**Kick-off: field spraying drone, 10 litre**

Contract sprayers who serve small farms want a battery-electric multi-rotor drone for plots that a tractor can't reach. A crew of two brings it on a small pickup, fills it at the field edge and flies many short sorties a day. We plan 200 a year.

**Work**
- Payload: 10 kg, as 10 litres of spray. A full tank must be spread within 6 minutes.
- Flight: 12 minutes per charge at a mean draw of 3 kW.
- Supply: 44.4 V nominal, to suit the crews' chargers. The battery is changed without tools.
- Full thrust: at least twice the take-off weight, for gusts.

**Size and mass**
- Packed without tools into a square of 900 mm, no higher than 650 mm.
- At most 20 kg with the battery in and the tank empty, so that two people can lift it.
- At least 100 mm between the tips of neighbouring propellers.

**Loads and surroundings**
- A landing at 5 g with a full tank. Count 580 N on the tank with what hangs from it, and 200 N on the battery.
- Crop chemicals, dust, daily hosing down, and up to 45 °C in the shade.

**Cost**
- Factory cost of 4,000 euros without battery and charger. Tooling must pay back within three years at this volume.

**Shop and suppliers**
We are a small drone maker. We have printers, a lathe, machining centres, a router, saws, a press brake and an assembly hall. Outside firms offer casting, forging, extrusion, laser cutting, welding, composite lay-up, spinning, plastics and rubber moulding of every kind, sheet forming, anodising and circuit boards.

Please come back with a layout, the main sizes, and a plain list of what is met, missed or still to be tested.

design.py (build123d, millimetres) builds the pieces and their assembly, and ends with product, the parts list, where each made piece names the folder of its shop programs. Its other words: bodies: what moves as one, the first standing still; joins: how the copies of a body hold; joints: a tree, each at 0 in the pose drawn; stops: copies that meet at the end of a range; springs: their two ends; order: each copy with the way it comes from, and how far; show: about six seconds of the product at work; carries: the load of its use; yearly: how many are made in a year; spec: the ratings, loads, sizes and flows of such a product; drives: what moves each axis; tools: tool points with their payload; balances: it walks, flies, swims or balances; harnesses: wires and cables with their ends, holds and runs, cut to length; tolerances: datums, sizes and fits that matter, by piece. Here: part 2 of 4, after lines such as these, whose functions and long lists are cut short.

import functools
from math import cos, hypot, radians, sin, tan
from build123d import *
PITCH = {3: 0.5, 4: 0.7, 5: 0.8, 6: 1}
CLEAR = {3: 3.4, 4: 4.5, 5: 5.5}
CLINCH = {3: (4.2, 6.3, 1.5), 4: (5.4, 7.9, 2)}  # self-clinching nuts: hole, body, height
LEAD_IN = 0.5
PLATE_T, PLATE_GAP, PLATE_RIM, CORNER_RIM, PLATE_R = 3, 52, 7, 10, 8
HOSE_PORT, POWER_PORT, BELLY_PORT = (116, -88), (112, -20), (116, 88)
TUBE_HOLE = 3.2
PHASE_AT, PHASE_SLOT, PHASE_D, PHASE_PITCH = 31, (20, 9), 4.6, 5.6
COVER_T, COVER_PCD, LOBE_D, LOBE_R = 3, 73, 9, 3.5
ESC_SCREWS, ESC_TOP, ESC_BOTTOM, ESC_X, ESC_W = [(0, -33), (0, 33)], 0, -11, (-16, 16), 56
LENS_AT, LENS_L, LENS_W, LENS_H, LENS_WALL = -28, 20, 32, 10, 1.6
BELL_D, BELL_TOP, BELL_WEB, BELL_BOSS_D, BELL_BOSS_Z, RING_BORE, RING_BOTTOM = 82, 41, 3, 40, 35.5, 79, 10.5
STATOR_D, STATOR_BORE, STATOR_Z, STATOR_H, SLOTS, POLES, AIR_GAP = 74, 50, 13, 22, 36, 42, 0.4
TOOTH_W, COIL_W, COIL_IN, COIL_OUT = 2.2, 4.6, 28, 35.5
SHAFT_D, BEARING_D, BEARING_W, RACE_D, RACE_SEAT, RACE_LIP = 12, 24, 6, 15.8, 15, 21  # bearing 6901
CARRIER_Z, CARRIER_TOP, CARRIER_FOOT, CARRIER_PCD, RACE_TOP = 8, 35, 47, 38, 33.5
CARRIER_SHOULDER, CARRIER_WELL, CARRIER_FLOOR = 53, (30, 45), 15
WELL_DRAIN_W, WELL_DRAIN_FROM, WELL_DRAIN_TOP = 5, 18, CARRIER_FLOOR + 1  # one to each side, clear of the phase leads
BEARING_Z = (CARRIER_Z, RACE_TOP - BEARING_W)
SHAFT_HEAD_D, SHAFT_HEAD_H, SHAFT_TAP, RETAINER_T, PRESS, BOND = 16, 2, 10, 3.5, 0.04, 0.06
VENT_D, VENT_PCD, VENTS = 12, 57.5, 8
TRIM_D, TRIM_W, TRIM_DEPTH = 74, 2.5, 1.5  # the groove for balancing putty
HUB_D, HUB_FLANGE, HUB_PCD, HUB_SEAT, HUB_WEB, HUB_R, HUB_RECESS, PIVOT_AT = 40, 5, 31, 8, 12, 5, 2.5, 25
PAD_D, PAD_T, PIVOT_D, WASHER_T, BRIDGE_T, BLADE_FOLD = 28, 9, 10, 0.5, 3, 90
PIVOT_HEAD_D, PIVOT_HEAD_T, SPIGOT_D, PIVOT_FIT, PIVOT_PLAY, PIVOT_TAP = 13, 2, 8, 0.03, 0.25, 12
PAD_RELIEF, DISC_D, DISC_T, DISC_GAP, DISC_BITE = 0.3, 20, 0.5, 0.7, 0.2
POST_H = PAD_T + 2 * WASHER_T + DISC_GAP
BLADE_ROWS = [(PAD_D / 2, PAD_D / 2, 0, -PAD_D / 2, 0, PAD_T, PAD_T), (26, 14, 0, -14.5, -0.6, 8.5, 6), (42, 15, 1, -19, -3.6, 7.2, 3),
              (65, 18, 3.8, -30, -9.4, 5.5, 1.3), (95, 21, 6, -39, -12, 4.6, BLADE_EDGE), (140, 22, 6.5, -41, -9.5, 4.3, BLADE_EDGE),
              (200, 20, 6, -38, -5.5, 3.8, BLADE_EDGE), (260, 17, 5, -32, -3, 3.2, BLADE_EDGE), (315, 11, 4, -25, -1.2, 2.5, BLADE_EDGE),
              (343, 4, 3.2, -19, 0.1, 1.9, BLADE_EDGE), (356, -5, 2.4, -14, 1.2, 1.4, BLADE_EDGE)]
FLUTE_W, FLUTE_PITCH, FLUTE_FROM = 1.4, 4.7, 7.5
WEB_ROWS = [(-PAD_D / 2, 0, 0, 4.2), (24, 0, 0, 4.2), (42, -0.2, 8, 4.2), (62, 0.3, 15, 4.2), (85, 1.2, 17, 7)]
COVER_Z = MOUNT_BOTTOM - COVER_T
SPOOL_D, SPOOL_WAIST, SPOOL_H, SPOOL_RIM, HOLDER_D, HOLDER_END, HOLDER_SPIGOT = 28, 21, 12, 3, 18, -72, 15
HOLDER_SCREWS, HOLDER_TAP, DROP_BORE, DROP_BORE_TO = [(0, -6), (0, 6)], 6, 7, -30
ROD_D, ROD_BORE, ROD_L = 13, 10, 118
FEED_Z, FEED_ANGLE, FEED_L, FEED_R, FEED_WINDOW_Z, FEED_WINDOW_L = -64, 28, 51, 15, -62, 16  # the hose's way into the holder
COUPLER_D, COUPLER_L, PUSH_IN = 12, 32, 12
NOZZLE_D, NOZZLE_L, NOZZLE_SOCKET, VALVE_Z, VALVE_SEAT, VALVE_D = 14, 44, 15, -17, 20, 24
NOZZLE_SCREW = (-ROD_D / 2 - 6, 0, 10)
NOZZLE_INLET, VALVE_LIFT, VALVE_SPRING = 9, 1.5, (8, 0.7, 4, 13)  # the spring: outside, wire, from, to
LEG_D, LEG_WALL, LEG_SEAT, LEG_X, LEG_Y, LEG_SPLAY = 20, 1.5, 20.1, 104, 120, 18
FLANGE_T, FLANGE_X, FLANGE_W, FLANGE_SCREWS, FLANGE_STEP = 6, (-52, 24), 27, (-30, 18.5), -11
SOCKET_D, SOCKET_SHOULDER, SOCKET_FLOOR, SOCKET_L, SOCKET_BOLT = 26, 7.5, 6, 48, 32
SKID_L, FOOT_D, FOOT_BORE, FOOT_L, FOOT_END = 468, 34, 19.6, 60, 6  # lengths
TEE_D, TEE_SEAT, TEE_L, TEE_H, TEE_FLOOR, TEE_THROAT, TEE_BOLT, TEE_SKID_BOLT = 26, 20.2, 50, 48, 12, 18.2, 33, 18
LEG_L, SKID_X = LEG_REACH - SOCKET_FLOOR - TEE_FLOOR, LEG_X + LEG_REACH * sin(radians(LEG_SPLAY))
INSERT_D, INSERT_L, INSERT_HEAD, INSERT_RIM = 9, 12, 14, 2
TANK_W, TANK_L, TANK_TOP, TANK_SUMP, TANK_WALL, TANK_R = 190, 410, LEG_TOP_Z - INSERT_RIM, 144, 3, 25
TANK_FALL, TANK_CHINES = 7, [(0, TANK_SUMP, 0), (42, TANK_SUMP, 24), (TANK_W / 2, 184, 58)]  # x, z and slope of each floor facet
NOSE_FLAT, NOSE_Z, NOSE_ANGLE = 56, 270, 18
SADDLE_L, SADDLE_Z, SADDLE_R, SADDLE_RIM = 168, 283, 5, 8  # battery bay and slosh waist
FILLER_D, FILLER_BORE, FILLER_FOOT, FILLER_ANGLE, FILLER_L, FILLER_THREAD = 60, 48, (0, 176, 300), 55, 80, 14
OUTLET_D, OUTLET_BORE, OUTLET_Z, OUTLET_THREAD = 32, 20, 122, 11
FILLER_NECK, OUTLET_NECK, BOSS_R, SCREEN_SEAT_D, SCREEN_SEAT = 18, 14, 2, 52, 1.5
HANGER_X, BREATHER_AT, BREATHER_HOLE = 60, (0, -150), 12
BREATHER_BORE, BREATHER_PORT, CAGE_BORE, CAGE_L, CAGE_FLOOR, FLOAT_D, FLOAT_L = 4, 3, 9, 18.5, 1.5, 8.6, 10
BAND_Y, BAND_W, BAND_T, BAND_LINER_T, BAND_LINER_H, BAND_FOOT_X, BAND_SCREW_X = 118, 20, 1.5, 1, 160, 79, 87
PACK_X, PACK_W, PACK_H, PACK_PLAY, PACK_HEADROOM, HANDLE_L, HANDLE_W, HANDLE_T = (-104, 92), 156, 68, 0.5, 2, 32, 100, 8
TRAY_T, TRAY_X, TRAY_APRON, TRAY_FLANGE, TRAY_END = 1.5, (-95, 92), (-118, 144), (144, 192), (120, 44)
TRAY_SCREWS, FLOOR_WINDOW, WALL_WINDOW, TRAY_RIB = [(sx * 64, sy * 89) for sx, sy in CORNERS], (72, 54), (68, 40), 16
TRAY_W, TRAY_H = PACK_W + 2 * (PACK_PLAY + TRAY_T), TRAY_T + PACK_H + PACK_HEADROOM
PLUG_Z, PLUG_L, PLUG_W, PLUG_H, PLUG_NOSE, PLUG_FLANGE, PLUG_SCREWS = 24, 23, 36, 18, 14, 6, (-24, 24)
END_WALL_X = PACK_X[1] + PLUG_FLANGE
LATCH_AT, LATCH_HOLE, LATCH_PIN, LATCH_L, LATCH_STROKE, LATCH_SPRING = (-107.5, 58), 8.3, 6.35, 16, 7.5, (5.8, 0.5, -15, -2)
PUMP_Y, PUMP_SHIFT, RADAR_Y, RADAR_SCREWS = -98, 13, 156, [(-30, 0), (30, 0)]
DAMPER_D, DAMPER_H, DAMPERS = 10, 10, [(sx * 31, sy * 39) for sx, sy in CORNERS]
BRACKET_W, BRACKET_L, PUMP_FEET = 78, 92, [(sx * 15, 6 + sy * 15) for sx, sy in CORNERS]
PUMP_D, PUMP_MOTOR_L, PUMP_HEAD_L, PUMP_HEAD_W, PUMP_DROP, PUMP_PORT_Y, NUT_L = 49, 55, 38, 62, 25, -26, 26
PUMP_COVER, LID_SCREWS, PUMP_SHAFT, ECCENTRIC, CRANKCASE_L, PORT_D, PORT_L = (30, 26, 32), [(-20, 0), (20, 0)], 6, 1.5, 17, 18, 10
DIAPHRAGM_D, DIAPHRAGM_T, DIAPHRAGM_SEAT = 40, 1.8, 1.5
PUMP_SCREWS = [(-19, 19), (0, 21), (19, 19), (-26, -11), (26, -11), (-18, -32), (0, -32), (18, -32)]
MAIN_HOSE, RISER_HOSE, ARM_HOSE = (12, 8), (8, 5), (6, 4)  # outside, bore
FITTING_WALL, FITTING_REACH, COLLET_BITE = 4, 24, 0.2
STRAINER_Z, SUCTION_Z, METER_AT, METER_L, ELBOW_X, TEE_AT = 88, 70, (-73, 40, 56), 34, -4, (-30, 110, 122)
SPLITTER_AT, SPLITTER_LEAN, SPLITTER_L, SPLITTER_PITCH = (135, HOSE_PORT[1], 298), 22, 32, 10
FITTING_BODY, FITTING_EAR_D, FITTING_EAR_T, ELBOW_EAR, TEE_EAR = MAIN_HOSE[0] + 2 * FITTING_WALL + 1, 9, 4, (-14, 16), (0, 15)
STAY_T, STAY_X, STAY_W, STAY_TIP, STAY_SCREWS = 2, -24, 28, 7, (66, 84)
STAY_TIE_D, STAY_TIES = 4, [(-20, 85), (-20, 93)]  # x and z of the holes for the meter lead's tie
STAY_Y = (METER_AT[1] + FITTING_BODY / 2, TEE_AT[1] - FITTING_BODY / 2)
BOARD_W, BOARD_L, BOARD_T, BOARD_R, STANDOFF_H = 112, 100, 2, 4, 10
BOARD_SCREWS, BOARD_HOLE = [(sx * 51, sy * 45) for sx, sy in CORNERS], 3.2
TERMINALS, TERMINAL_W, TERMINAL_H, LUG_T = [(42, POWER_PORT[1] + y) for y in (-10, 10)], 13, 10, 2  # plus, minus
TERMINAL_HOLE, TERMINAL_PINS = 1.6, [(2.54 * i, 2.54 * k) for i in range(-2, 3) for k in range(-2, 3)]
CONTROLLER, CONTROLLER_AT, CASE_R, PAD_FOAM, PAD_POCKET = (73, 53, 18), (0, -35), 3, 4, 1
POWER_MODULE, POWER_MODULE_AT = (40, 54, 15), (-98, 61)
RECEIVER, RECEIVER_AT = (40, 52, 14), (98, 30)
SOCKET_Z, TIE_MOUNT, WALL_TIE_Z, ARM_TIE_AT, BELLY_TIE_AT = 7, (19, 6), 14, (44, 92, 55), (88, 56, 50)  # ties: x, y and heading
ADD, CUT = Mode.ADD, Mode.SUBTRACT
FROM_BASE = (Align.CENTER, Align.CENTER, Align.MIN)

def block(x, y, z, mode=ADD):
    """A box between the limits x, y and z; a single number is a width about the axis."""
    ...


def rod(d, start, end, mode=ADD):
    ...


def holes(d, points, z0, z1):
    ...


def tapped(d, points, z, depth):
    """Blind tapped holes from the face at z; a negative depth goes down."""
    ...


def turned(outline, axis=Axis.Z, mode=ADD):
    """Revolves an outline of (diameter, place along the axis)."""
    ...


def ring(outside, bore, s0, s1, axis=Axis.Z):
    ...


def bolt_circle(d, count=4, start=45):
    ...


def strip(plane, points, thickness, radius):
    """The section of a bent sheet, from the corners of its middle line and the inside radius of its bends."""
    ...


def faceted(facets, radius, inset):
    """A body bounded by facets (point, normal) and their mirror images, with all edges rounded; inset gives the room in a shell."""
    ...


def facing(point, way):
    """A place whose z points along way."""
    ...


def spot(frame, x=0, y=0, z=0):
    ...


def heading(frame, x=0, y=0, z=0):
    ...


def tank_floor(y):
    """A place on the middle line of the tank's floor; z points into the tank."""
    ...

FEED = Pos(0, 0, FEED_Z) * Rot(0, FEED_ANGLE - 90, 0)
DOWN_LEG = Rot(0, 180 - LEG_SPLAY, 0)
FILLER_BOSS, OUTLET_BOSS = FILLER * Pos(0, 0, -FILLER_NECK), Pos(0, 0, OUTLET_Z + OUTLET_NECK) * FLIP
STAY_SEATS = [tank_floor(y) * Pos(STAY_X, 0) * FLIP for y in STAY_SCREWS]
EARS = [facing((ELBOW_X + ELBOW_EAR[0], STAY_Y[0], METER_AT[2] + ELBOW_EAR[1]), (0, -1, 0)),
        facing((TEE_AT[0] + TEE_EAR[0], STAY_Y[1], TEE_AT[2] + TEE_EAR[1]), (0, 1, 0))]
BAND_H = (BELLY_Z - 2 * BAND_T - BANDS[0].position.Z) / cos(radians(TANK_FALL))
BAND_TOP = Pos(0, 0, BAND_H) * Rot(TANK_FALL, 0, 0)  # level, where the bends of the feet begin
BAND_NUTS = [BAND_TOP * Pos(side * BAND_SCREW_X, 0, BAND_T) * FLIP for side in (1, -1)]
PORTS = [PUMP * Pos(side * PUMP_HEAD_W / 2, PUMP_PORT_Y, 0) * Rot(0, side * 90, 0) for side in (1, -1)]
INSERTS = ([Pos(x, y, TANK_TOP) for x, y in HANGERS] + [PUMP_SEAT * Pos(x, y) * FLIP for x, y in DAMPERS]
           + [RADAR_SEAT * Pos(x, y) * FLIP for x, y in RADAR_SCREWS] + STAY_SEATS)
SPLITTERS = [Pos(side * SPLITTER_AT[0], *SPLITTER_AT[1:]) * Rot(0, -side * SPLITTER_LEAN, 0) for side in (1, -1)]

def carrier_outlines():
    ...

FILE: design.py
def make_stator_carrier():
    """Spray and wash water that fall through the bell's vents into the well run out through two notches onto the deck."""
    outside, inside = carrier_outlines()
    with BuildPart() as part:
        turned([*outside, *inside])
        add(ring(CARRIER_WELL[1], CARRIER_WELL[0], CARRIER_FLOOR, CARRIER_TOP), mode=CUT)
        with BuildSketch(Plane.XY.offset(CARRIER_Z)):
            with PolarLocations(CARRIER_SHOULDER / 2, 2, 90):
                SlotOverall(CARRIER_SHOULDER - 2 * WELL_DRAIN_FROM, WELL_DRAIN_W)
        extrude(amount=WELL_DRAIN_TOP - CARRIER_Z, mode=CUT)
        holes(4, bolt_circle(CARRIER_PCD), CARRIER_Z, CARRIER_FLOOR)
    return part.part


def bell_outline():
    web, spigot = BELL_TOP - BELL_WEB, RING_BORE - BOND
    return [(RACE_SEAT, RACE_TOP), (RACE_SEAT, BELL_BOSS_Z), (spigot - 0.6, BELL_BOSS_Z), (spigot, BELL_BOSS_Z + LEAD_IN), (spigot, web),
            (BELL_D - 1, web), (BELL_D - 1, BELL_TOP - 1), (BELL_D - 3, BELL_TOP)]


def make_motor_bell():
    with BuildPart() as part:
        turned([(SHAFT_D - PRESS, RACE_TOP), *bell_outline(), (SHAFT_D - PRESS, BELL_TOP)])
        add(ring(RING_BORE - 4, BELL_BOSS_D, BELL_BOSS_Z, BELL_TOP - BELL_WEB), mode=CUT)
        holes(3, bolt_circle(HUB_PCD), BELL_BOSS_Z, BELL_TOP)
        holes(VENT_D, bolt_circle(VENT_PCD, VENTS, 180 / VENTS), BELL_BOSS_Z, BELL_TOP)
        add(ring(TRIM_D + TRIM_W, TRIM_D - TRIM_W, BELL_TOP - TRIM_DEPTH, BELL_TOP), mode=CUT)
    return part.part


def make_flux_ring():
    return ring(BELL_D, RING_BORE, RING_BOTTOM, BELL_TOP - BELL_WEB)


def shaft_outline():
    end, top = CARRIER_Z + 0.3, BELL_TOP + SHAFT_HEAD_H
    return [(SHAFT_D - 2 * LEAD_IN, end), (SHAFT_D, end + 1), (SHAFT_D, BELL_TOP), (SHAFT_HEAD_D, BELL_TOP),
            (SHAFT_HEAD_D, top - LEAD_IN), (SHAFT_HEAD_D - 2 * LEAD_IN, top)]


def make_motor_shaft():
    outline = shaft_outline()
    with BuildPart() as part:
        turned([(0, outline[0][1]), *outline, (0, outline[-1][1])])
        tapped(5, [(0, 0)], outline[0][1], SHAFT_TAP)
    return part.part


def make_shaft_retainer():
    return ring(RACE_SEAT, CLEAR[5], CARRIER_Z - RETAINER_T, CARRIER_Z)


def make_inner_spacer():
    return ring(RACE_SEAT, SHAFT_D + 0.1, BEARING_Z[0] + BEARING_W, BEARING_Z[1])


def make_outer_spacer():
    return ring(BEARING_D - 0.1, RACE_LIP, BEARING_Z[0] + BEARING_W, BEARING_Z[1])


def make_bearing_inner():
    return ring(RACE_D, SHAFT_D, 0, BEARING_W)


def make_bearing_outer():
    return ring(BEARING_D, RACE_D + 0.1, 0, BEARING_W)


@functools.cache
def make_stator_core():
    with BuildPart() as part:
        with BuildSketch(Plane.XY.offset(STATOR_Z)):
            Circle(STATOR_D / 2)
            Circle(COIL_OUT + 0.3, mode=CUT)
            with PolarLocations(STATOR_D / 2, SLOTS, 180 / SLOTS):
                Rectangle(4, 1.6, mode=CUT)
            Circle(COIL_IN - 0.5)
            with PolarLocations((COIL_IN + COIL_OUT) / 2, SLOTS):
                Rectangle(COIL_OUT - COIL_IN + 2, TOOTH_W)
            Circle(STATOR_BORE / 2, mode=CUT)
        extrude(amount=STATOR_H)
    return part.part


def make_stator_winding():
    with BuildPart(mode=Mode.PRIVATE) as coil:
        with BuildSketch(Plane.YZ.offset(COIL_IN)):
            with Locations((0, STATOR_Z + STATOR_H / 2)):
                SlotCenterToCenter(STATOR_H, COIL_W, rotation=90)
                Rectangle(TOOTH_W, STATOR_H, mode=CUT)
        extrude(amount=COIL_OUT - COIL_IN)
    with BuildPart() as part:
        add(ring(2 * PHASE_AT + 4, 2 * PHASE_AT - 4, RING_BOTTOM, STATOR_Z - 1.5))
        with PolarLocations(0, SLOTS):
            add(coil.part)
    return part.part


def make_magnet_ring():
    with BuildPart() as part:
        with BuildSketch(Plane.XY.offset(STATOR_Z)):
            Circle(RING_BORE / 2 - 0.03)
            Circle(STATOR_D / 2 + AIR_GAP, mode=CUT)
            with PolarLocations(STATOR_D / 2, POLES):
                Rectangle(4, 1, mode=CUT)
        extrude(amount=STATOR_H)
    return part.part


def make_speed_controller():
    """Potted 80 A board with two screw ears; its navigation lamps look down through the cover."""
    with BuildPart() as part:
        with BuildSketch(Plane.XY.offset(ESC_TOP)):
            RectangleRounded(ESC_X[1] - ESC_X[0], ESC_W, 3)
        extrude(amount=ESC_BOTTOM - ESC_TOP)
        with BuildSketch(Plane.XY.offset(ESC_TOP)):
            SlotCenterToCenter(2 * ESC_SCREWS[1][1], LOBE_D, rotation=90)
        extrude(amount=-2)
        block((LENS_AT - 5, ESC_X[0]), LENS_W - 10, (ESC_BOTTOM, ESC_BOTTOM + 1))
        for y in (-7, 0, 7):
            block((LENS_AT - 2.5, LENS_AT + 2.5), (y - 2.5, y + 2.5), (ESC_BOTTOM - 1.5, ESC_BOTTOM))
        holes(CLEAR[3], ESC_SCREWS, ESC_TOP, ESC_BOTTOM)
    return part.part


# ================================================================ Propeller
def dog_bone():
    with BuildSketch(mode=Mode.PRIVATE) as outline:
        Rectangle(HUB_WEB, 2 * PIVOT_AT)
        with Locations((0, -PIVOT_AT), (0, PIVOT_AT)):
            Circle(PAD_D / 2)
        fillet([v for v in outline.vertices() if abs(v.Y) < PIVOT_AT - 1], HUB_R)
    return outline.sketch


def make_propeller_hub():
    with BuildPart() as part:
        with BuildSketch() as flange:
            Circle(HUB_D / 2)
            with Locations((0, -PIVOT_AT), (0, PIVOT_AT)):
                Circle(PAD_D / 2)
            fillet([v for v in flange.vertices() if 1 < abs(v.Y) < PIVOT_AT - 1], HUB_R)
        extrude(amount=HUB_FLANGE)
        extrude(dog_bone(), HUB_SEAT, dir=(0, 0, 1))
        block(HUB_WEB, 2 * PIVOT_AT - PAD_D - 0.1, (HUB_SEAT, HUB_SEAT + POST_H))
        holes(SHAFT_HEAD_D + 0.1, [(0, 0)], 0, HUB_RECESS)
        holes(CLEAR[3], bolt_circle(HUB_PCD), 0, HUB_FLANGE)
        holes(PIVOT_D, [(0, -PIVOT_AT), (0, PIVOT_AT)], 0, HUB_SEAT)
        holes(PIVOT_HEAD_D, [(0, -PIVOT_AT), (0, PIVOT_AT)], 0, PIVOT_HEAD_T)
    return part.part


def bridge_blank():
    with BuildPart(mode=Mode.PRIVATE) as part:
        extrude(dog_bone(), BRIDGE_T, dir=(0, 0, 1))
    return part.part


def make_hub_bridge():
    with BuildPart() as part:
        add(bridge_blank())
        holes(SPIGOT_D, [(0, -PIVOT_AT), (0, PIVOT_AT)], 0, BRIDGE_T)
    return part.part


def pivot_outline():
    spigot, journal, head, top = SPIGOT_D - PIVOT_FIT, PIVOT_D + PIVOT_FIT, PIVOT_HEAD_D - 0.4, POST_H + BRIDGE_T - 0.2
    return [(spigot - 0.6, top), (spigot, top - 0.3), (spigot, POST_H), (journal - 0.4, POST_H), (journal, POST_H - 0.3),
            (journal, PIVOT_HEAD_T - HUB_SEAT), (head, PIVOT_HEAD_T - HUB_SEAT), (head, 0.2 - HUB_SEAT)]


def make_pivot_sleeve():
    """Pressed up through the hub and fitted in the bridge, it takes the blade's pull of 2.9 kN in double shear. The screw only holds the bridge down."""
    outline, bore = pivot_outline(), 5 - PITCH[5]
    with BuildPart() as part:
        turned([(bore, outline[0][1]), *outline, (bore, outline[-1][1])])
        holes(5, [(0, 0)], outline[0][1], outline[0][1] - PIVOT_TAP)
    return part.part


def make_blade_washer():
    return ring(PAD_D - 4, PIVOT_D + 0.2, 0, WASHER_T)


def make_disc_spring():
    bore, height = PIVOT_D + 0.2, DISC_GAP + DISC_BITE
    with BuildPart() as part:
        turned([(DISC_D, 0), (DISC_D, DISC_T), (bore, height), (bore, height - DISC_T)])
    return part.part


def aerofoil(x, nose_y, nose_z, tail_y, tail_z, thick, edge):
    """One section of the blade: flat with crowned edges at the root pad, and more cambered as its edges thin."""
    nose, tail, crown = Vector(nose_y, nose_z), Vector(tail_y, tail_z), edge / 12
    upper, rise = 1 - edge / PAD_T / 2, Vector(0, (thick - edge) * 4 / 3)
    fronts, backs = ([end + Vector(way * crown, side * edge / 2) for side in (1, -1)] for end, way in ((nose, -1), (tail, 1)))
    with BuildSketch(Plane.YZ.offset(x), mode=Mode.PRIVATE) as section:
        with BuildLine():
            for a, b, share in zip(fronts, backs, (upper, upper - 1)):
                Bezier(a, a + (b - a) * 0.03 + rise * share, a + (b - a) * 0.5 + rise * share, b)
            ThreePointArc(fronts[0], nose, fronts[1])
            ThreePointArc(backs[0], tail, backs[1])
        make_face()
    return section.sketch


def blade_flutes():
    """Narrow flutes in both faces let the thick root cool without voids. They lie along the pull, loop round the eye, and run out on a ramp."""
    end, outer = WEB_ROWS[-1][0] - 1, 2 * FLUTE_PITCH
    with BuildPart(mode=Mode.PRIVATE) as part:
        with BuildSketch():
            for radius, mode in ((outer + FLUTE_W / 2, ADD), (outer - FLUTE_W / 2, CUT)):
                SlotCenterPoint((end, 0), (0, 0), 2 * radius, mode=mode)
            for y in (-FLUTE_PITCH, 0, FLUTE_PITCH):
                SlotCenterPoint((end, y), (FLUTE_FROM - abs(y) / 3, y), FLUTE_W)
            split(bisect_by=Plane.YZ.offset(end), keep=Keep.BOTTOM)
        extrude(amount=PAD_T, both=True)
        for x, z, twist, web in WEB_ROWS:
            with BuildSketch(Plane.YZ.offset(x)):
                with Locations((0, z)):
                    Rectangle(PAD_D, web, rotation=twist)
        loft(ruled=True, mode=CUT)
    return part.part


@functools.cache
def make_blade_ccw():
    """30 x 11 inch folding blade. Its root pad runs into the aerofoil without a step."""
    flank, heel = PAD_D / 2, PAD_D / 2 - PAD_RELIEF
    pad = [aerofoil(x, y, 0, -y, 0, PAD_T, PAD_T) for x, y in ((0, heel), (3, flank), (flank, flank))]
    half = split(pad[0], Plane.XZ)
    with BuildPart() as part:
        loft(pad, ruled=True)
        revolve(half, Axis.Z, -180)
        loft([aerofoil(*row) for row in BLADE_ROWS])
        add(blade_flutes(), mode=CUT)
        holes(PIVOT_D + PIVOT_PLAY, [(0, 0)], -PAD_T, PAD_T)
    return part.part


def make_blade_cw():
    with BuildPart() as part:
        add(make_blade_ccw())
        mirror(about=Plane.XZ, mode=Mode.REPLACE)
    return part.part


# ================================================================ Spray drops
def holder_outline():
    spool, spigot = COVER_Z - SPOOL_H, ROD_BORE - 0.2
    return [(SPOOL_D, COVER_Z), (SPOOL_D, COVER_Z - SPOOL_RIM), (SPOOL_WAIST, COVER_Z - SPOOL_RIM), (SPOOL_WAIST, spool + SPOOL_RIM),
            (SPOOL_D, spool + SPOOL_RIM), (SPOOL_D, spool), (HOLDER_D, spool), (HOLDER_D, HOLDER_END + 1), (HOLDER_D - 2, HOLDER_END),
            (spigot, HOLDER_END), (spigot, HOLDER_END - HOLDER_SPIGOT + LEAD_IN), (spigot - 2 * LEAD_IN, HOLDER_END - HOLDER_SPIGOT)]


def make_rod_holder():
    outline = holder_outline()
    with BuildPart() as part:
        turned([(0, COVER_Z), *outline, (0, outline[-1][1])])
        holes(DROP_BORE, [(0, 0)], outline[-1][1], DROP_BORE_TO)
        with BuildSketch(Plane.YZ):
            with Locations((0, FEED_WINDOW_Z)):
                SlotOverall(FEED_WINDOW_L, DROP_BORE - 0.4, rotation=90)
        extrude(amount=-HOLDER_D, mode=CUT)
        tapped(3, HOLDER_SCREWS, COVER_Z, -HOLDER_TAP)
    return part.part


def make_drop_hose():
    """From the coupler through the holder's window and down inside the rod to the nozzle. Holder and rod stay dry."""
    end, corner = HOLDER_END - ROD_L - NOZZLE_INLET, FEED_R * tan(radians(90 - FEED_ANGLE) / 2)
    with BuildPart() as part:
        with BuildLine() as path:
            drop = Line((0, 0, end), (0, 0, FEED_Z - corner))
            feed = Line(*[(FEED * Pos(0, 0, z)).position for z in (corner, FEED_L)])
            TangentArc(drop @ 1, feed @ 0, tangent=drop % 1)
        with BuildSketch(Plane.XY.offset(end)):
            Circle(ARM_HOSE[0] / 2)
            Circle(ARM_HOSE[1] / 2, mode=CUT)
        sweep(path=path.wire())
    return part.part


def make_drop_rod():
    with BuildPart() as part:
        add(ring(ROD_D, ROD_BORE, 0, ROD_L))
        rod(TUBE_HOLE, (0, 0, NOZZLE_SCREW[2]), NOZZLE_SCREW, CUT)
    return part.part


def make_hose_coupler():
    half, socket, bore = COUPLER_L / 2, ARM_HOSE[0] - COLLET_BITE, ARM_HOSE[1]
    with BuildPart() as part:
        turned([(bore, 0), (COUPLER_D - 2, 0), (COUPLER_D - 2, 3), (COUPLER_D, 4), (COUPLER_D, half - 3), (8, half - 3), (8, half - 1.5),
                (COUPLER_D, half - 1.5), (COUPLER_D, half), (socket, half), (socket, half - PUSH_IN), (bore, half - PUSH_IN)])
        mirror(about=Plane.XY)
    return part.part


def make_nozzle_body():
    """The liquid comes down to the valve's ring chamber, lifts the diaphragm off the middle seat, and goes on to the tip."""
    with BuildPart() as part:
        turned([(ROD_D + 0.1, NOZZLE_SOCKET), (ROD_D + 3, NOZZLE_SOCKET), (ROD_D + 3, 1), (ROD_D + 6, 1), (ROD_D + 6, -1), (NOZZLE_D, -1),
                (NOZZLE_D, -NOZZLE_L), (0, -NOZZLE_L), (0, 0), (ROD_D + 0.1, 0)])
        rod(6, (-ROD_D / 2 - 0.5, 0, NOZZLE_SCREW[2]), NOZZLE_SCREW)
        rod(3, (0, 0, NOZZLE_SCREW[2]), NOZZLE_SCREW, CUT)
        rod(NOZZLE_D + 2, (-NOZZLE_D / 2 - 1, 0, VALVE_Z), (VALVE_SEAT, 0, VALVE_Z))
        rod(VALVE_D, (10, 0, VALVE_Z), (VALVE_SEAT, 0, VALVE_Z))
        rod(VALVE_D - 6, (13, 0, VALVE_Z), (VALVE_SEAT, 0, VALVE_Z), CUT)
        rod(6, (10, 0, VALVE_Z), (VALVE_SEAT, 0, VALVE_Z))
        holes(ARM_HOSE[0] - COLLET_BITE, [(0, 0)], 0, -NOZZLE_INLET)
        holes(ARM_HOSE[1], [(0, 0)], 0, VALVE_Z + 3.2)
        rod(3, (0, 0, VALVE_Z + 5), (14, 0, VALVE_Z + 5), CUT)
        rod(3.5, (0, 0, VALVE_Z), (VALVE_SEAT, 0, VALVE_Z), CUT)
        holes(5, [(0, 0)], VALVE_Z + 2, -NOZZLE_L)
        holes(10, [(0, 0)], -NOZZLE_L + 16, -NOZZLE_L)
    return part.part


def make_valve_diaphragm():
    return ring(VALVE_D, 7.8, -0.15, 1)


def make_valve_plunger():
    """Its spring holds it shut on the seat with 9 N; 0.7 bar lifts it."""
    _, _, collar, floor = VALVE_SPRING
    with BuildPart() as part:
        turned([(0, -0.15), (8, -0.15), (8, 1), (9.8, 1), (9.8, collar), (5, collar), (5, floor - VALVE_LIFT), (0, floor - VALVE_LIFT)])
    return part.part


def make_coil_spring(outside, wire, start, end):
    return ring(outside, outside - 2 * wire, 0, end - start)


def make_valve_cap():
    with BuildPart() as part:
        turned([(VALVE_D, -8), (VALVE_D + 4, -8), (VALVE_D + 4, 4), (15, 4), (14, 15), (0, 15), (0, 13), (10, 13), (10, 1 + VALVE_LIFT),
                (VALVE_D - 6, 1), (VALVE_D, 1)])
        holes(1, [(3.7, 0)], 13, 15)  # vent
        with BuildSketch(Plane.XY.offset(-8)):
            with PolarLocations(VALVE_D / 2 + 2, 8):
                Circle(1.5)
        extrude(amount=12)
    return part.part


def make_tip_filter():
    with BuildPart() as part:
        turned([(6, -1), (NOZZLE_D, -1), (NOZZLE_D, 0), (8, 0), (8, 13), (0, 13), (0, 12), (6, 12)])
        block(1.5, 10, (2, 11), CUT)
        block(10, 1.5, (2, 11), CUT)
    return part.part


def make_spray_tip():
    with BuildPart() as part:
        turned([(4, 0), (NOZZLE_D, 0), (NOZZLE_D, -2), (10, -2), (10, -12), (7, -14), (1.5, -14), (1.5, -11), (4, -9)])
        block(12, 1.2, (-14, -12.5), CUT)
    return part.part


def make_nozzle_cap():
    with BuildPart() as part:
        turned([(NOZZLE_D, 9), (20, 9), (20, -4), (17, -11), (10, -11), (10, -3), (NOZZLE_D, -3)])
        with BuildSketch(Plane.XZ):
            Polygon((9, 9), (13, 8), (13, 1), (9, -5), align=None)
            mirror(about=Plane.YZ)
        extrude(amount=2.5, both=True)
    return part.part


# ================================================================ Landing gear
def make_leg_socket():
    with BuildPart() as part:
        with BuildSketch(Plane.XY.offset(FLANGE_T)):
            with Locations((sum(FLANGE_X) / 2, 0)):
                RectangleRounded(FLANGE_X[1] - FLANGE_X[0], FLANGE_W, 6)
        extrude(amount=-SOCKET_L)
        split(bisect_by=Plane(DOWN_LEG).offset(SOCKET_SHOULDER), keep=Keep.BOTTOM)
        block((FLANGE_X[0], FLANGE_STEP), FLANGE_W, (-SOCKET_L, 0), CUT)
        with Locations(DOWN_LEG * Pos(0, 0, SOCKET_FLOOR)):
            Cylinder(SOCKET_D / 2, SOCKET_L - SOCKET_FLOOR, align=FROM_BASE)
            Cylinder(LEG_SEAT / 2, SOCKET_L, align=FROM_BASE, mode=CUT)
        chamfer(part.faces().sort_by(Axis.Z)[0].inner_wires()[0].edges(), LEAD_IN)
        rod(CLEAR[4], spot(DOWN_LEG, 0, -SOCKET_D, SOCKET_BOLT), spot(DOWN_LEG, 0, SOCKET_D, SOCKET_BOLT), CUT)
        holes(4, [(x, 0) for x in FLANGE_SCREWS], FLANGE_T, -FLANGE_T)
        holes(CLEAR[4], [(HANGER_X - LEG_X, 0)], 0, FLANGE_T)
    return part.part


def make_leg():
    with BuildPart() as part:
        add(ring(LEG_D, LEG_D - 2 * LEG_WALL, 0, LEG_L))
        for z in (SOCKET_BOLT - SOCKET_FLOOR, LEG_L + TEE_FLOOR - TEE_BOLT):
            rod(CLEAR[4], (0, -LEG_D, z), (0, LEG_D, z), CUT)
    return part.part


def make_skid():
    with BuildPart() as part:
        with BuildSketch(Plane.XZ):
            Circle(LEG_D / 2)
            Circle(LEG_D / 2 - LEG_WALL, mode=CUT)
        extrude(amount=SKID_L / 2, both=True)
        for y in (-LEG_Y - TEE_SKID_BOLT, LEG_Y + TEE_SKID_BOLT):
            rod(CLEAR[4], (-LEG_D, y, 0), (LEG_D, y, 0), CUT)
    return part.part


def tee_cores():
    """The three drafted sockets of a tee: the skid's from both ends, and the leg's."""
    cores = []
    for start, way, length in (((0, 0, 0), (0, 1, 0), TEE_L), ((0, 0, 0), (0, -1, 0), TEE_L), ((0, 0, TEE_FLOOR), (0, 0, 1), TEE_H + TEE_FLOOR)):
        with BuildPart(mode=Mode.PRIVATE) as core:
            with Locations(facing(start, way)):
                Cone(TEE_SEAT / 2, TEE_SEAT / 2 + length * tan(radians(0.5)), length, align=FROM_BASE)
            if way[2]:
                rod(TEE_THROAT, (0, 0, 0), start)
                add(cores, mode=CUT)
        cores.append(core.part)
    return cores


def tee_body():
    with BuildPart(mode=Mode.PRIVATE) as part:
        rod(TEE_D + 0.6, (0, -TEE_L / 2, 0), (0, TEE_L / 2, 0))
        rod(TEE_D, (0, 0, 0), (0, 0, TEE_H))
    return part.part


def make_skid_tee():
    with BuildPart() as part:
        add(tee_body())
        add(tee_cores(), mode=CUT)
        rod(CLEAR[4], (0, -TEE_D, TEE_BOLT), (0, TEE_D, TEE_BOLT), CUT)
        rod(CLEAR[4], (-TEE_D, TEE_SKID_BOLT, 0), (TEE_D, TEE_SKID_BOLT, 0), CUT)
    return part.part


def make_foot():
    with BuildPart() as part:
        turned([(0, 0), (FOOT_BORE, 0), (FOOT_BORE, FOOT_END - FOOT_L), (FOOT_D, FOOT_END - FOOT_L), (FOOT_D, FOOT_END), (0, FOOT_END)])
        fillet(part.edges().group_by(Axis.Z)[-1], 3)
        turned([(11, FOOT_END), (13, FOOT_END - 1.5), (18, FOOT_END - 1.5), (20, FOOT_END)], mode=CUT)
    return part.part


# ================================================================ Tank and battery
def tank_boss(d, length, inset):
    with BuildPart(mode=Mode.PRIVATE) as part:
        rod(d - 2 * inset, (0, 0, -length), (0, 0, -inset))
        fillet(part.edges().sort_by(Axis.Z)[-1], 1)
    return part.part


@functools.cache
def tank_body(inset):
    """The tank's outside, or with its wall as inset its inside: a floor that falls to the sump, pyramid ends, the saddle and two bosses."""
    fall, nose, end = tan(radians(TANK_FALL)), tan(radians(NOSE_ANGLE)), TANK_L / 2
    facets = [((TANK_W / 2, 0, 0), (1, 0, 0)), ((0, 0, TANK_TOP), (0, 0, 1)), ((0, end, 0), (0, 1, 0)), ((NOSE_FLAT / 2, end, 0), (nose, 1, 0)),
              ((0, end, NOSE_Z + NOSE_FLAT / 2), (0, 1, nose)), ((0, end, NOSE_Z - NOSE_FLAT / 2), (0, 1, -nose)),
              *[((x, 0, z), (tan(radians(slope)), fall, -1)) for x, z, slope in TANK_CHINES]]
    with BuildPart(mode=Mode.PRIVATE) as part:
        add(faceted(facets, TANK_R, inset))
        with BuildSketch(Plane.YZ):
            with Locations((0, SADDLE_Z - inset)):
                RectangleRounded(SADDLE_L + 2 * inset, TANK_W, SADDLE_R + inset, align=(Align.CENTER, Align.MIN))
        extrude(amount=TANK_W, both=True, mode=CUT)
        fillet(part.edges(Select.NEW), SADDLE_RIM - inset)
        add(FILLER_BOSS * tank_boss(FILLER_D, FILLER_L - 8, inset))
        fillet(part.edges(Select.NEW), BOSS_R + inset)
        add(OUTLET_BOSS * tank_boss(OUTLET_D, TANK_SUMP - OUTLET_Z, inset))
        fillet(part.edges(Select.NEW), BOSS_R + inset)
    return part.part


def tank_openings():
    """Diameter and place of each hole that is cut after moulding; z points out of the wall."""
    return [(FILLER_BORE, FILLER_BOSS), (OUTLET_BORE, OUTLET_BOSS), (BREATHER_HOLE, Pos(*BREATHER_AT, TANK_TOP)),
            *[(INSERT_D, seat) for seat in INSERTS]]


def make_tank():
    with BuildPart() as part:
        add(tank_body(0))
        add(tank_body(TANK_WALL), mode=CUT)
        for d, seat in tank_openings():
            rod(d, spot(seat, z=1), spot(seat, z=-TANK_WALL - 1), CUT)
    return part.part


def make_tank_neck(d, hole, length, seat_d=None):
    """A threaded neck that is spin-welded onto a boss, located by its spigot."""
    with BuildPart() as part:
        turned([(hole, length), (d - 2, length), (d, length - 1), (d, 0), (hole, 0), (hole, -TANK_WALL), (hole - 3, -TANK_WALL), (hole - 3, 0), (hole, 3)])
        if seat_d:
            holes(seat_d, [(0, 0)], length - SCREEN_SEAT, length)
    return part.part


def make_tank_insert():
    with BuildPart() as part:
        turned([(4, INSERT_RIM), (INSERT_HEAD, INSERT_RIM), (INSERT_HEAD, 0), (INSERT_D, 0), (INSERT_D, -INSERT_L), (0, -INSERT_L),
                (0, -INSERT_L + 2), (4, -INSERT_L + 2)])
    return part.part


def make_filler_cap():
    with BuildPart() as part:
        turned([(FILLER_D, -FILLER_THREAD), (FILLER_D + 7, -FILLER_THREAD), (FILLER_D + 7, 4), (FILLER_D + 3, 6), (16, 6), (14, 10), (0, 10), (0, 2), (FILLER_D, 2)])
        with BuildSketch(Plane.XY.offset(-FILLER_THREAD)):
            with PolarLocations(FILLER_D / 2 + 3.5, 18):
                Circle(1.5)
        extrude(amount=FILLER_THREAD + 3)
    return part.part


def make_filler_gasket():
    return ring(FILLER_D - 1, FILLER_BORE, -0.5, 2)


def make_fill_screen():
    with BuildPart() as part:
        turned([(SCREEN_SEAT_D - 0.5, 0), (SCREEN_SEAT_D - 0.5, 1), (FILLER_BORE - 3, 1), (FILLER_BORE - 10, -49), (0, -49), (0, -50), (FILLER_BORE - 8, -50), (FILLER_BORE - 1, 0)])
        with Locations((0, 0, -27)), PolarLocations(FILLER_BORE / 2 - 3, 12):
            Box(10, 4, 36, mode=CUT)
    return part.part


def make_breather():
    """Lets the air out of the tank's front hump during filling; its float shuts it when the liquid reaches it."""
    seat = (CAGE_BORE - BREATHER_BORE) / 2 - TANK_WALL
    with BuildPart() as part:
        turned([(0, 5), (16, 5), (18, 3), (18, 0), (BREATHER_HOLE, 0), (BREATHER_HOLE, -CAGE_L - CAGE_FLOOR), (0, -CAGE_L - CAGE_FLOOR),
                (0, -CAGE_L), (CAGE_BORE, -CAGE_L), (CAGE_BORE, -TANK_WALL), (BREATHER_BORE, seat), (BREATHER_BORE, 1), (CAGE_BORE, 1), (CAGE_BORE, 3.5), (0, 3.5)])
        for size in ((20, BREATHER_PORT), (BREATHER_PORT, 20)):
            block(*size, (1, 3.5), CUT)
            block(*size, (-CAGE_L, -TANK_WALL - 1), CUT)
    return part.part


def make_breather_float():
    shoulder, tip = FLOAT_L - CAGE_L, BREATHER_BORE - 1
    with BuildPart() as part:
        turned([(0, -CAGE_L), (FLOAT_D, -CAGE_L), (FLOAT_D, shoulder), (tip, shoulder + (FLOAT_D - tip) / 2), (0, shoulder + (FLOAT_D - tip) / 2)])
    return part.part


def make_strainer_bowl():
    bottom = STRAINER_Z - OUTLET_Z
    with BuildPart() as part:
        turned([(OUTLET_D, OUTLET_THREAD), (OUTLET_D + 7, OUTLET_THREAD), (OUTLET_D + 7, -6), (28, -9), (26, bottom), (16.66, bottom),  # G3/8
                (16.66, bottom + 10), (OUTLET_BORE + 1, bottom + 10), (OUTLET_BORE + 1, -3), (OUTLET_D, -3)])
    return part.part


def make_outlet_gasket():
    return ring(OUTLET_D - 1, OUTLET_BORE, -2, 0.5)


def make_strainer_screen():
    with BuildPart() as part:
        turned([(OUTLET_D - 1, -3), (OUTLET_D - 1, -2), (15, -2), (13, -19), (0, -19), (0, -20), (15, -20), (17, -3)])
        with Locations((0, 0, -11)), PolarLocations(7.5, 6):
            Box(5, 5, 13, mode=CUT)
    return part.part


def tank_girth(out, top):
    """The corners of a line that runs so far outside the tank, square to its floor, from this height on one side to the other."""
    (_, _, _), (x1, z1, slope1), (x2, z2, slope2) = TANK_CHINES
    squash = cos(radians(TANK_FALL))
    rise1, rise2, high = tan(radians(slope1)) * squash, tan(radians(slope2)) * squash, (z2 - z1) * squash
    start1, start2 = -x1 * rise1 - out * hypot(1, rise1), high - x2 * rise2 - out * hypot(1, rise2)
    knee = (start1 - start2) / (rise2 - rise1)
    half = [((-out - start1) / rise1, -out), (knee, start1 + knee * rise1), (x2 + out, start2 + (x2 + out) * rise2), (x2 + out, top)]
    return [*[(-x, z) for x, z in reversed(half)], *half]


def make_tank_band():
    out, width = BAND_LINER_T + BAND_T / 2, BAND_W / cos(radians(TANK_FALL))
    with BuildPart() as part:
        extrude(strip(Plane.XZ, tank_girth(out, BAND_H + BAND_W), BAND_T, TANK_R + BAND_LINER_T), BAND_W / 2, both=True)
        split(bisect_by=Plane(BAND_TOP), keep=Keep.BOTTOM)
        with BuildSketch(Plane(BAND_TOP * Rot(90, 0, 0))):
            with Locations((TANK_W / 2 + BAND_LINER_T - BAND_T, 0)):
                Circle(2 * BAND_T)
                Circle(BAND_T, mode=CUT)
                Rectangle(2 * BAND_T, 2 * BAND_T, align=Align.MIN, mode=Mode.INTERSECT)
            with Locations((BAND_FOOT_X, BAND_T)):
                Rectangle(TANK_W / 2 + BAND_LINER_T - BAND_T - BAND_FOOT_X, BAND_T, align=Align.MIN)
            mirror(about=Plane.YZ)
        extrude(amount=width / 2, both=True)
        for nut in BAND_NUTS:
            rod(CLINCH[4][0], spot(nut, z=1), spot(nut, z=-BAND_T - 1), CUT)
    return part.part


def make_band_liner():
    with BuildPart() as part:
        extrude(strip(Plane.XZ, tank_girth(BAND_LINER_T / 2, BAND_LINER_H), BAND_LINER_T, TANK_R), BAND_W / 2, both=True)
    return part.part


def tray_lines():
    """The corners of the tray's middle line: (y, z) from the middle of its floor to a flange, and (x, z) up its end wall."""
    half, low, high = (TRAY_W - TRAY_T) / 2, TRAY_T / 2, TRAY_H - TRAY_T / 2
    return [(0, low), (half, low), (half, high), (TRAY_FLANGE[1] / 2, high)], [(TRAY_X[1], low), (END_WALL_X + low, low), (END_WALL_X + low, TRAY_END[1])]

def plug_window():
    with BuildSketch(mode=Mode.PRIVATE) as window:
        RectangleRounded(PLUG_W + 0.6, PLUG_H + 0.6, 3)
        with Locations(*[(y, 0) for y in PLUG_SCREWS]):
            Circle(CLEAR[3] / 2)
    return window.sketch


def make_battery_tray():
    """A channel that guides the pack onto the plug in its end wall. The apron at its mouth carries the latch."""
    (_, *side), end = tray_lines()
    with BuildPart() as part:
        extrude(strip(Plane.YZ.offset(TRAY_X[0]), [*[(-y, z) for y, z in reversed(side)], *side], TRAY_T, TRAY_T), TRAY_X[1] - TRAY_X[0], dir=(1, 0, 0))
        for way in (1, -1):
            block((way * TRAY_FLANGE[0] / 2, way * TANK_W), TRAY_FLANGE[1], (TRAY_H - 3 * TRAY_T, TRAY_H), CUT)
        with BuildSketch():
            with Locations((TRAY_X[0], 0)):
                RectangleRounded(2 * (TRAY_X[0] - TRAY_APRON[0]), TRAY_APRON[1], PLATE_R)
        extrude(amount=TRAY_T)
        extrude(strip(Plane.XZ, end, TRAY_T, TRAY_T), TRAY_END[0] / 2, both=True)
        with BuildSketch():
            with GridLocations(FLOOR_WINDOW[0] + TRAY_RIB, FLOOR_WINDOW[1] + TRAY_RIB, 2, 2):
                RectangleRounded(*FLOOR_WINDOW, PLATE_R)
        extrude(amount=TRAY_T, mode=CUT)
        with BuildSketch(Plane.XZ):
            with Locations((0, TRAY_H / 2)), GridLocations(WALL_WINDOW[0] + TRAY_RIB, 0, 2, 1):
                RectangleRounded(*WALL_WINDOW, PLATE_R)
        extrude(amount=TRAY_W, both=True, mode=CUT)
        with BuildSketch(Plane.YZ.offset(END_WALL_X)):
            with Locations((POWER_PORT[1], PLUG_Z)):
                add(plug_window())
        extrude(amount=TRAY_T, mode=CUT)
        holes(CLINCH[4][0], TRAY_SCREWS, TRAY_H - TRAY_T, TRAY_H)
        holes(LATCH_HOLE, [LATCH_AT], 0, TRAY_T)
    return part.part


def make_battery():
    """In the tray's frame, with the handle at its outer end and the socket in the other."""
    with BuildPart() as part:
        block(PACK_X, PACK_W, (TRAY_T, TRAY_T + PACK_H))
        fillet(part.edges(), 3)
        with BuildSketch(Plane.XY.offset(TRAY_T + PACK_H / 2)):
            with Locations((PACK_X[0], 0)):
                RectangleRounded(2 * HANDLE_L, HANDLE_W, 2 * HANDLE_T)
                RectangleRounded(2 * (HANDLE_L - HANDLE_T), HANDLE_W - 2 * HANDLE_T, HANDLE_T, mode=CUT)
        extrude(amount=HANDLE_T, both=True)
        with Locations((PACK_X[1], POWER_PORT[1], PLUG_Z)):
            Box(2 * PLUG_NOSE + 1, PLUG_W - 3.6, PLUG_H - 3.6, mode=CUT)
    return part.part


def make_battery_plug():
    with BuildPart() as part:
        block((0, PLUG_L), PLUG_W, PLUG_H)
        block((-PLUG_FLANGE, 0), 2 * PLUG_SCREWS[1] + 10, PLUG_H + 4)
        fillet(part.edges().filter_by(Axis.X), 3)
        block((-PLUG_FLANGE - PLUG_NOSE, 0), PLUG_W - 4, PLUG_H - 4)
        chamfer(part.edges().group_by(Axis.X)[0], 2)
        for y in PLUG_SCREWS:
            rod(3, (0, y, 0), (-PLUG_FLANGE, y, 0), CUT)
    return part.part


def make_latch_body():
    floor, shank = LATCH_SPRING[2], LATCH_HOLE + 2 * PRESS
    with BuildPart() as part:
        turned([(LATCH_PIN + 0.1, TRAY_T - 0.1), (shank, TRAY_T - 0.1), (shank, 0), (10.3, 0), (10.3, -LATCH_L), (3.3, -LATCH_L),
                (3.3, floor), (LATCH_PIN + 0.1, floor)])
    return part.part


def make_latch_pin():
    """It stands up behind the pack; pulled down by its knob, it lets the pack out."""
    _, _, floor, shoulder = LATCH_SPRING
    top, stop = TRAY_T + LATCH_STROKE - 0.5, floor + LATCH_STROKE
    with BuildPart() as part:
        turned([(0, top), (LATCH_PIN - 1.6, top), (LATCH_PIN, top - 0.8), (LATCH_PIN, shoulder), (4.4, shoulder), (4.4, stop), (3.2, stop),
                (3.2, -LATCH_L), (12.7, -LATCH_L), (12.7, -LATCH_L - 4.5), (0, -LATCH_L - 4.5)])
    return part.part


# ================================================================ Pump and plumbing
def make_pump_bracket():
    with BuildPart() as part:
        with BuildSketch():
            RectangleRounded(BRACKET_W, BRACKET_L, 6)
            RectangleRounded(14, BRACKET_L - 20, 5, mode=CUT)
        extrude(amount=COVER_T)
        holes(CLEAR[4], DAMPERS, 0, COVER_T)
        holes(CLEAR[3], [(x, y + PUMP_SHIFT) for x, y in PUMP_FEET], 0, COVER_T)
    return part.part


def make_pump_damper():
    with BuildPart() as part:
        turned([(0, 8), (4, 8), (4, 0), (DAMPER_D, 0), (DAMPER_D, -DAMPER_H), (4, -DAMPER_H), (4, -DAMPER_H + 6), (0, -DAMPER_H + 6)])
    return part.part


def pump_outline(y):
    half = PUMP_HEAD_W / 2
    side = [(23, -38), (23, -20), (half, -15), (half, 14), (half - 5, PUMP_DROP)]
    with BuildSketch(Plane.XZ.offset(-y), mode=Mode.PRIVATE) as outline:
        Polygon(*side, *[(-x, z) for x, z in reversed(side)], align=None)
        fillet(outline.vertices(), 3)
    return outline.sketch


def make_pump():
    """Motor can and crankcase; the shaft runs along y."""
    with BuildPart() as part:
        rod(PUMP_D, (0, 0, 0), (0, PUMP_MOTOR_L, 0))
        chamfer(part.edges().sort_by(Axis.Y)[-1], 3)
        block(38, (0, 26), (10, PUMP_DROP))
        extrude(pump_outline(0), CRANKCASE_L, dir=(0, -1, 0))
        rod(PUMP_SHAFT + 0.1, (0, -10, 0), (0, PUMP_MOTOR_L - 5, 0), CUT)
        rod(36, (0, 8, 0), (0, 42, 0), CUT)
        rod(26, (0, -CRANKCASE_L, 0), (0, -5.9, 0), CUT)
        holes(3, PUMP_FEET, PUMP_DROP, PUMP_DROP - 6)
    return part.part


def make_pump_diaphragm():
    with BuildPart() as part:
        rod(DIAPHRAGM_D, (0, -CRANKCASE_L, 0), (0, -CRANKCASE_L - DIAPHRAGM_T, 0))
    return part.part


def make_pump_head():
    """Valve head: each port opens into the chamber in front of the diaphragm."""
    with BuildPart() as part:
        extrude(pump_outline(-CRANKCASE_L), PUMP_HEAD_L - CRANKCASE_L, dir=(0, -1, 0))
        rod(DIAPHRAGM_D + 1, (0, -CRANKCASE_L, 0), (0, -CRANKCASE_L - DIAPHRAGM_SEAT, 0), CUT)
        rod(30, (0, -CRANKCASE_L, 0), (0, PUMP_PORT_Y + 1, 0), CUT)
        for side in (1, -1):
            mouth = (side * (PUMP_HEAD_W / 2 + PORT_L), PUMP_PORT_Y, 0)
            rod(PORT_D, (side * PUMP_HEAD_W / 2, PUMP_PORT_Y, 0), mouth)
            rod(MAIN_HOSE[1], (side * 3, PUMP_PORT_Y, 0), mouth, CUT)
        for x, z in PUMP_SCREWS + LID_SCREWS:
            rod(3, (x, -PUMP_HEAD_L, z), (x, -PUMP_HEAD_L + 7, z), CUT)
    return part.part


def make_pump_rotor():
    with BuildPart() as part:
        rod(PUMP_SHAFT, (0, -10, 0), (0, PUMP_MOTOR_L - 6, 0))
        rod(34, (0, 9, 0), (0, 41, 0))
        rod(19, (0, -16, ECCENTRIC), (0, -6, ECCENTRIC))
    return part.part


def make_pump_cover():
    """The pressure switch's square lid, with the hole of its setting screw."""
    w, depth, h = PUMP_COVER
    with BuildPart() as part:
        with BuildSketch(Plane.XZ):
            RectangleRounded(w + 2, h + 2, 4)
        extrude(amount=depth, taper=2)
        fillet(part.edges().group_by(Axis.Y)[0], 1.5)
        block(w + 18, (-2, 0), 8)
        for x, z in LID_SCREWS:
            rod(CLEAR[3], (x, 0, z), (x, -2, z), CUT)
        rod(3, (0, -depth, 0), (0, -depth + 7, 0), CUT)
    return part.part


def make_port_nut():
    with BuildPart() as part:
        with BuildSketch():
            RegularPolygon(11, 6, major_radius=False)
        extrude(amount=12)
        turned([(0, 12), (20, 12), (17, NUT_L - 3), (14, NUT_L - 3), (14, NUT_L - 1.5), (18, NUT_L - 1.5), (18, NUT_L), (0, NUT_L)])
        holes(PORT_D, [(0, 0)], 0, PORT_L)
        holes(MAIN_HOSE[1], [(0, 0)], 0, NUT_L)
        holes(MAIN_HOSE[0] - COLLET_BITE, [(0, 0)], NUT_L - PUSH_IN, NUT_L)
    return part.part


def push_in(ports, ear=None, side=1):
    """A push-in fitting with a socket and release collar for each (way, hose), and a screw ear at (x, z) on one side along y."""
    with BuildPart(mode=Mode.PRIVATE) as part:
        Box(*[FITTING_BODY] * 3)
        chamfer(part.edges(), 3)
        if ear:
            with BuildSketch(Plane.XZ.offset(-side * FITTING_BODY / 2)):
                SlotCenterPoint(Vector(ear) / 2, ear, FITTING_EAR_D)
                with Locations(ear):
                    Circle(CLEAR[3] / 2, mode=CUT)
            extrude(amount=side * FITTING_EAR_T)
        for way, (d, _) in ports:
            way = Vector(way)
            rod(d + 2 * FITTING_WALL, (0, 0, 0), way * (FITTING_REACH - 3))
            rod(d + 3, way * (FITTING_REACH - 3), way * FITTING_REACH)
            rod(d + 2 * FITTING_WALL - 1, way * (FITTING_REACH - 1.5), way * FITTING_REACH)
        for way, (d, bore) in ports:
            rod(d - COLLET_BITE, Vector(way) * (FITTING_REACH - PUSH_IN), Vector(way) * FITTING_REACH, CUT)
            rod(bore, (0, 0, 0), Vector(way) * FITTING_REACH, CUT)
        Box(*[MAIN_HOSE[1] + 1] * 3, mode=CUT)
    return part.part


def make_outlet_elbow():
    seat = STRAINER_Z - SUCTION_Z
    with BuildPart() as part:
        add(push_in([((1, 0, 0), MAIN_HOSE)]))
        rod(18, (0, 0, 5.5), (0, 0, seat))
        with BuildSketch(Plane.XY.offset(seat)):
            RegularPolygon(10, 6, major_radius=False)
        extrude(amount=-6)
        rod(16.66, (0, 0, seat), (0, 0, seat + 8))  # G3/8
        holes(MAIN_HOSE[1], [(0, 0)], 0, seat + 8)
    return part.part


def make_hose_elbow():
    return push_in([((-1, 0, 0), MAIN_HOSE), ((0, 1, 0), MAIN_HOSE)], ELBOW_EAR)


def make_hose_tee():
    return push_in([((0, 0, -1), MAIN_HOSE), ((1, 0, 0), RISER_HOSE), ((-1, 0, 0), RISER_HOSE)], TEE_EAR, -1)


def stay_line():
    """The corners (y, z) of the stay's middle line: up from the elbow's ear, along the tank's floor, and down to the tee's."""
    front, rear = STAY_Y[0] + STAY_T / 2, STAY_Y[1] - STAY_T / 2
    under = (INSERT_RIM + STAY_T / 2) / cos(radians(TANK_FALL))
    return [(front, EARS[0].position.Z - STAY_TIP), *[(y, tank_floor(y).position.Z - under) for y in (front, rear)], (rear, EARS[1].position.Z - STAY_TIP)]


def make_hose_stay():
    line, left = stay_line(), STAY_X - STAY_W / 2
    with BuildPart() as part:
        extrude(strip(Plane.YZ.offset(STAY_X), line, STAY_T, STAY_T), STAY_W / 2, both=True)
        with BuildSketch(Plane.XZ.offset(-STAY_Y[0])):
            Polygon((left, line[0][1]), (EARS[0].position.X - STAY_TIP, line[0][1]), (left, line[-1][1]), align=None)
            with Locations(*STAY_TIES):
                Circle(STAY_TIE_D / 2)
        extrude(amount=STAY_T, both=True, mode=CUT)
        for seat in STAY_SEATS:
            rod(CLEAR[4], spot(seat), spot(seat, z=INSERT_RIM + 2 * STAY_T), CUT)
        for ear in EARS:
            rod(CLINCH[3][0], spot(ear), spot(ear, z=-STAY_T), CUT)
    return part.part


def make_hose_splitter():
    outlets = [(-SPLITTER_PITCH / 2, 0), (SPLITTER_PITCH / 2, 0)]
    with BuildPart() as part:
        turned([(0, 0), (14, 0), (14, 1.5), (11, 1.5), (11, 3), (14, 3), (14, 14), (0, 14)])
        with BuildSketch(Plane.XY.offset(13)):
            SlotCenterToCenter(SPLITTER_PITCH, 11)
        extrude(amount=SPLITTER_L - 13)
        holes(RISER_HOSE[0] - COLLET_BITE, [(0, 0)], 0, PUSH_IN)
        holes(RISER_HOSE[1], [(0, 0)], 0, 16)
        with BuildSketch(Plane.XY.offset(15)):
            SlotCenterToCenter(SPLITTER_PITCH, RISER_HOSE[1] + 0.5)
        extrude(amount=SPLITTER_L - PUSH_IN - 15, mode=CUT)
        holes(ARM_HOSE[0], outlets, SPLITTER_L - PUSH_IN, SPLITTER_L)
    return part.part


def make_flow_meter():
    half = METER_L / 2
    with BuildPart() as part:
        rod(32, (0, -11, 8), (0, 11, 8))
        rod(17, (-half, 0, 0), (half, 0, 0))
        for x in (-13, 13):
            rod(7, (x, -11, 18), (x, 11, 18))
        rod(MAIN_HOSE[1], (-half, 0, 0), (half, 0, 0), CUT)
        for side in (1, -1):
            rod(MAIN_HOSE[0] - COLLET_BITE, (side * (half - PUSH_IN), 0, 0), (side * half, 0, 0), CUT)
    return part.part


def hose(size, start, leaves, through, end, arrives):
    """A hose from one fitting's mouth to another's, pushed home in both."""
    start, leaves, end, arrives = map(Vector, (start, leaves, end, arrives))
    with BuildPart(mode=Mode.PRIVATE) as part:
        with BuildLine() as path:
            Line(start - leaves * PUSH_IN, start)
            Spline(start, *through, end, tangents=(leaves, arrives), tangent_scalars=(1, 1))
            Line(end, end + arrives * PUSH_IN)
        with BuildSketch(Plane(start - leaves * PUSH_IN, z_dir=leaves)):
            Circle(size[0] / 2)
            Circle(size[1] / 2, mode=CUT)
        sweep(path=path.wire())
    return part.part


def make_suction_hose():
    return hose(MAIN_HOSE, (FITTING_REACH, 0, SUCTION_Z), (1, 0, 0), [(100, -2, 82), (165, -22, 99), (183, -58, 107), (160, -98, 115), (110, -113, 119)],
                spot(PORTS[0], z=NUT_L), (-1, 0, 0))


def make_pressure_hose():
    x, y, z = METER_AT
    return hose(MAIN_HOSE, spot(PORTS[1], z=NUT_L), (-1, 0, 0), [(-120, -112, 114), (-172, -88, 101), (-196, -36, 82), (-180, 16, 65), (-135, 37, 57)],
                (x - METER_L / 2, y, z), (1, 0, 0))


def make_link_hose():
    return ring(*MAIN_HOSE, METER_L / 2 - PUSH_IN, ELBOW_X - METER_AT[0] - FITTING_REACH + PUSH_IN, Axis.X)


def make_tee_hose():
    x, y, z = TEE_AT
    return hose(MAIN_HOSE, (ELBOW_X, METER_AT[1] + FITTING_REACH, METER_AT[2]), (0, 1, 0), [(-17, 96, 64)], (x, y, z - FITTING_REACH), (0, 0, 1))


def riser(side, through):
    x, y, z = TEE_AT
    splitter = SPLITTERS[side < 0]
    return hose(RISER_HOSE, (x + side * FITTING_REACH, y, z), (side, 0, 0), through, spot(splitter), heading(splitter, z=1))


def make_right_riser():
    return riser(1, [(50, 101, 133), (108, 64, 162), (146, -10, 205), (150, -70, 255)])


def make_left_riser():
    return riser(-1, [(-115, 93, 124), (-163, 44, 148), (-179, -30, 200), (-158, -76, 254)])


# ================================================================ Boards and avionics
def make_distribution_board():
    with BuildPart() as part:
        with BuildSketch():
            RectangleRounded(BOARD_W, BOARD_L, BOARD_R)
        extrude(amount=BOARD_T)
        holes(BOARD_HOLE, BOARD_SCREWS, 0, BOARD_T)
        with Locations(*TERMINALS):
            holes(TERMINAL_HOLE, TERMINAL_PINS, 0, BOARD_T)
    return part.part


def make_power_terminal():
    with BuildPart() as part:
        Box(TERMINAL_W, TERMINAL_W, TERMINAL_H, align=FROM_BASE)
        holes(6, [(0, 0)], 1, TERMINAL_H)
    return part.part


def make_standoff():
    with BuildPart() as part:
        with BuildSketch():
            RegularPolygon(5.5 / 2, 6, major_radius=False)
            Circle(1.5, mode=CUT)
        extrude(amount=STANDOFF_H)
    return part.part


# JST GH sockets of the cased units: name, x and y of the mouth, the way out, pins.
CONTROLLER_SOCKETS = {"power": (-CONTROLLER[0] / 2, 15, (-1, 0, 0), 6), "link": (-CONTROLLER[0] / 2, -9, (-1, 0, 0), 12),
                      "radio": (CONTROLLER[0] / 2, 0, (1, 0, 0), 5), "satellite": (20, CONTROLLER[1] / 2, (0, 1, 0), 4)}
POWER_SOCKETS = {"out": (11, -POWER_MODULE[1] / 2, (0, -1, 0), 6)}
RECEIVER_SOCKETS = {"radio": (-10, -RECEIVER[1] / 2, (0, -1, 0), 5), "video": (10, -RECEIVER[1] / 2, (0, -1, 0), 4)}


def cased(size, sockets):
    with BuildPart(mode=Mode.PRIVATE) as part:
        with BuildSketch():
            RectangleRounded(size[0], size[1], CASE_R)
        extrude(amount=size[2])
        chamfer(part.edges().group_by(Axis.Z)[-1], 1)
        for x, y, way, pins in sockets.values():
            with Locations(Plane((x, y, SOCKET_Z), x_dir=(0, 0, 1), z_dir=way)):
                Box(4.6, 1.25 * pins + 1.7, 6.4, mode=CUT)
    return part.part


def make_flight_controller():
    return cased(CONTROLLER, CONTROLLER_SOCKETS)


def make_controller_pad():
    with BuildPart() as part:
        with BuildSketch():
            RectangleRounded(CONTROLLER[0], CONTROLLER[1], CASE_R)
            RectangleRounded(CONTROLLER[0] - 30, CONTROLLER[1] - 30, 3, mode=CUT)
        extrude(amount=PAD_FOAM)
    return part.part
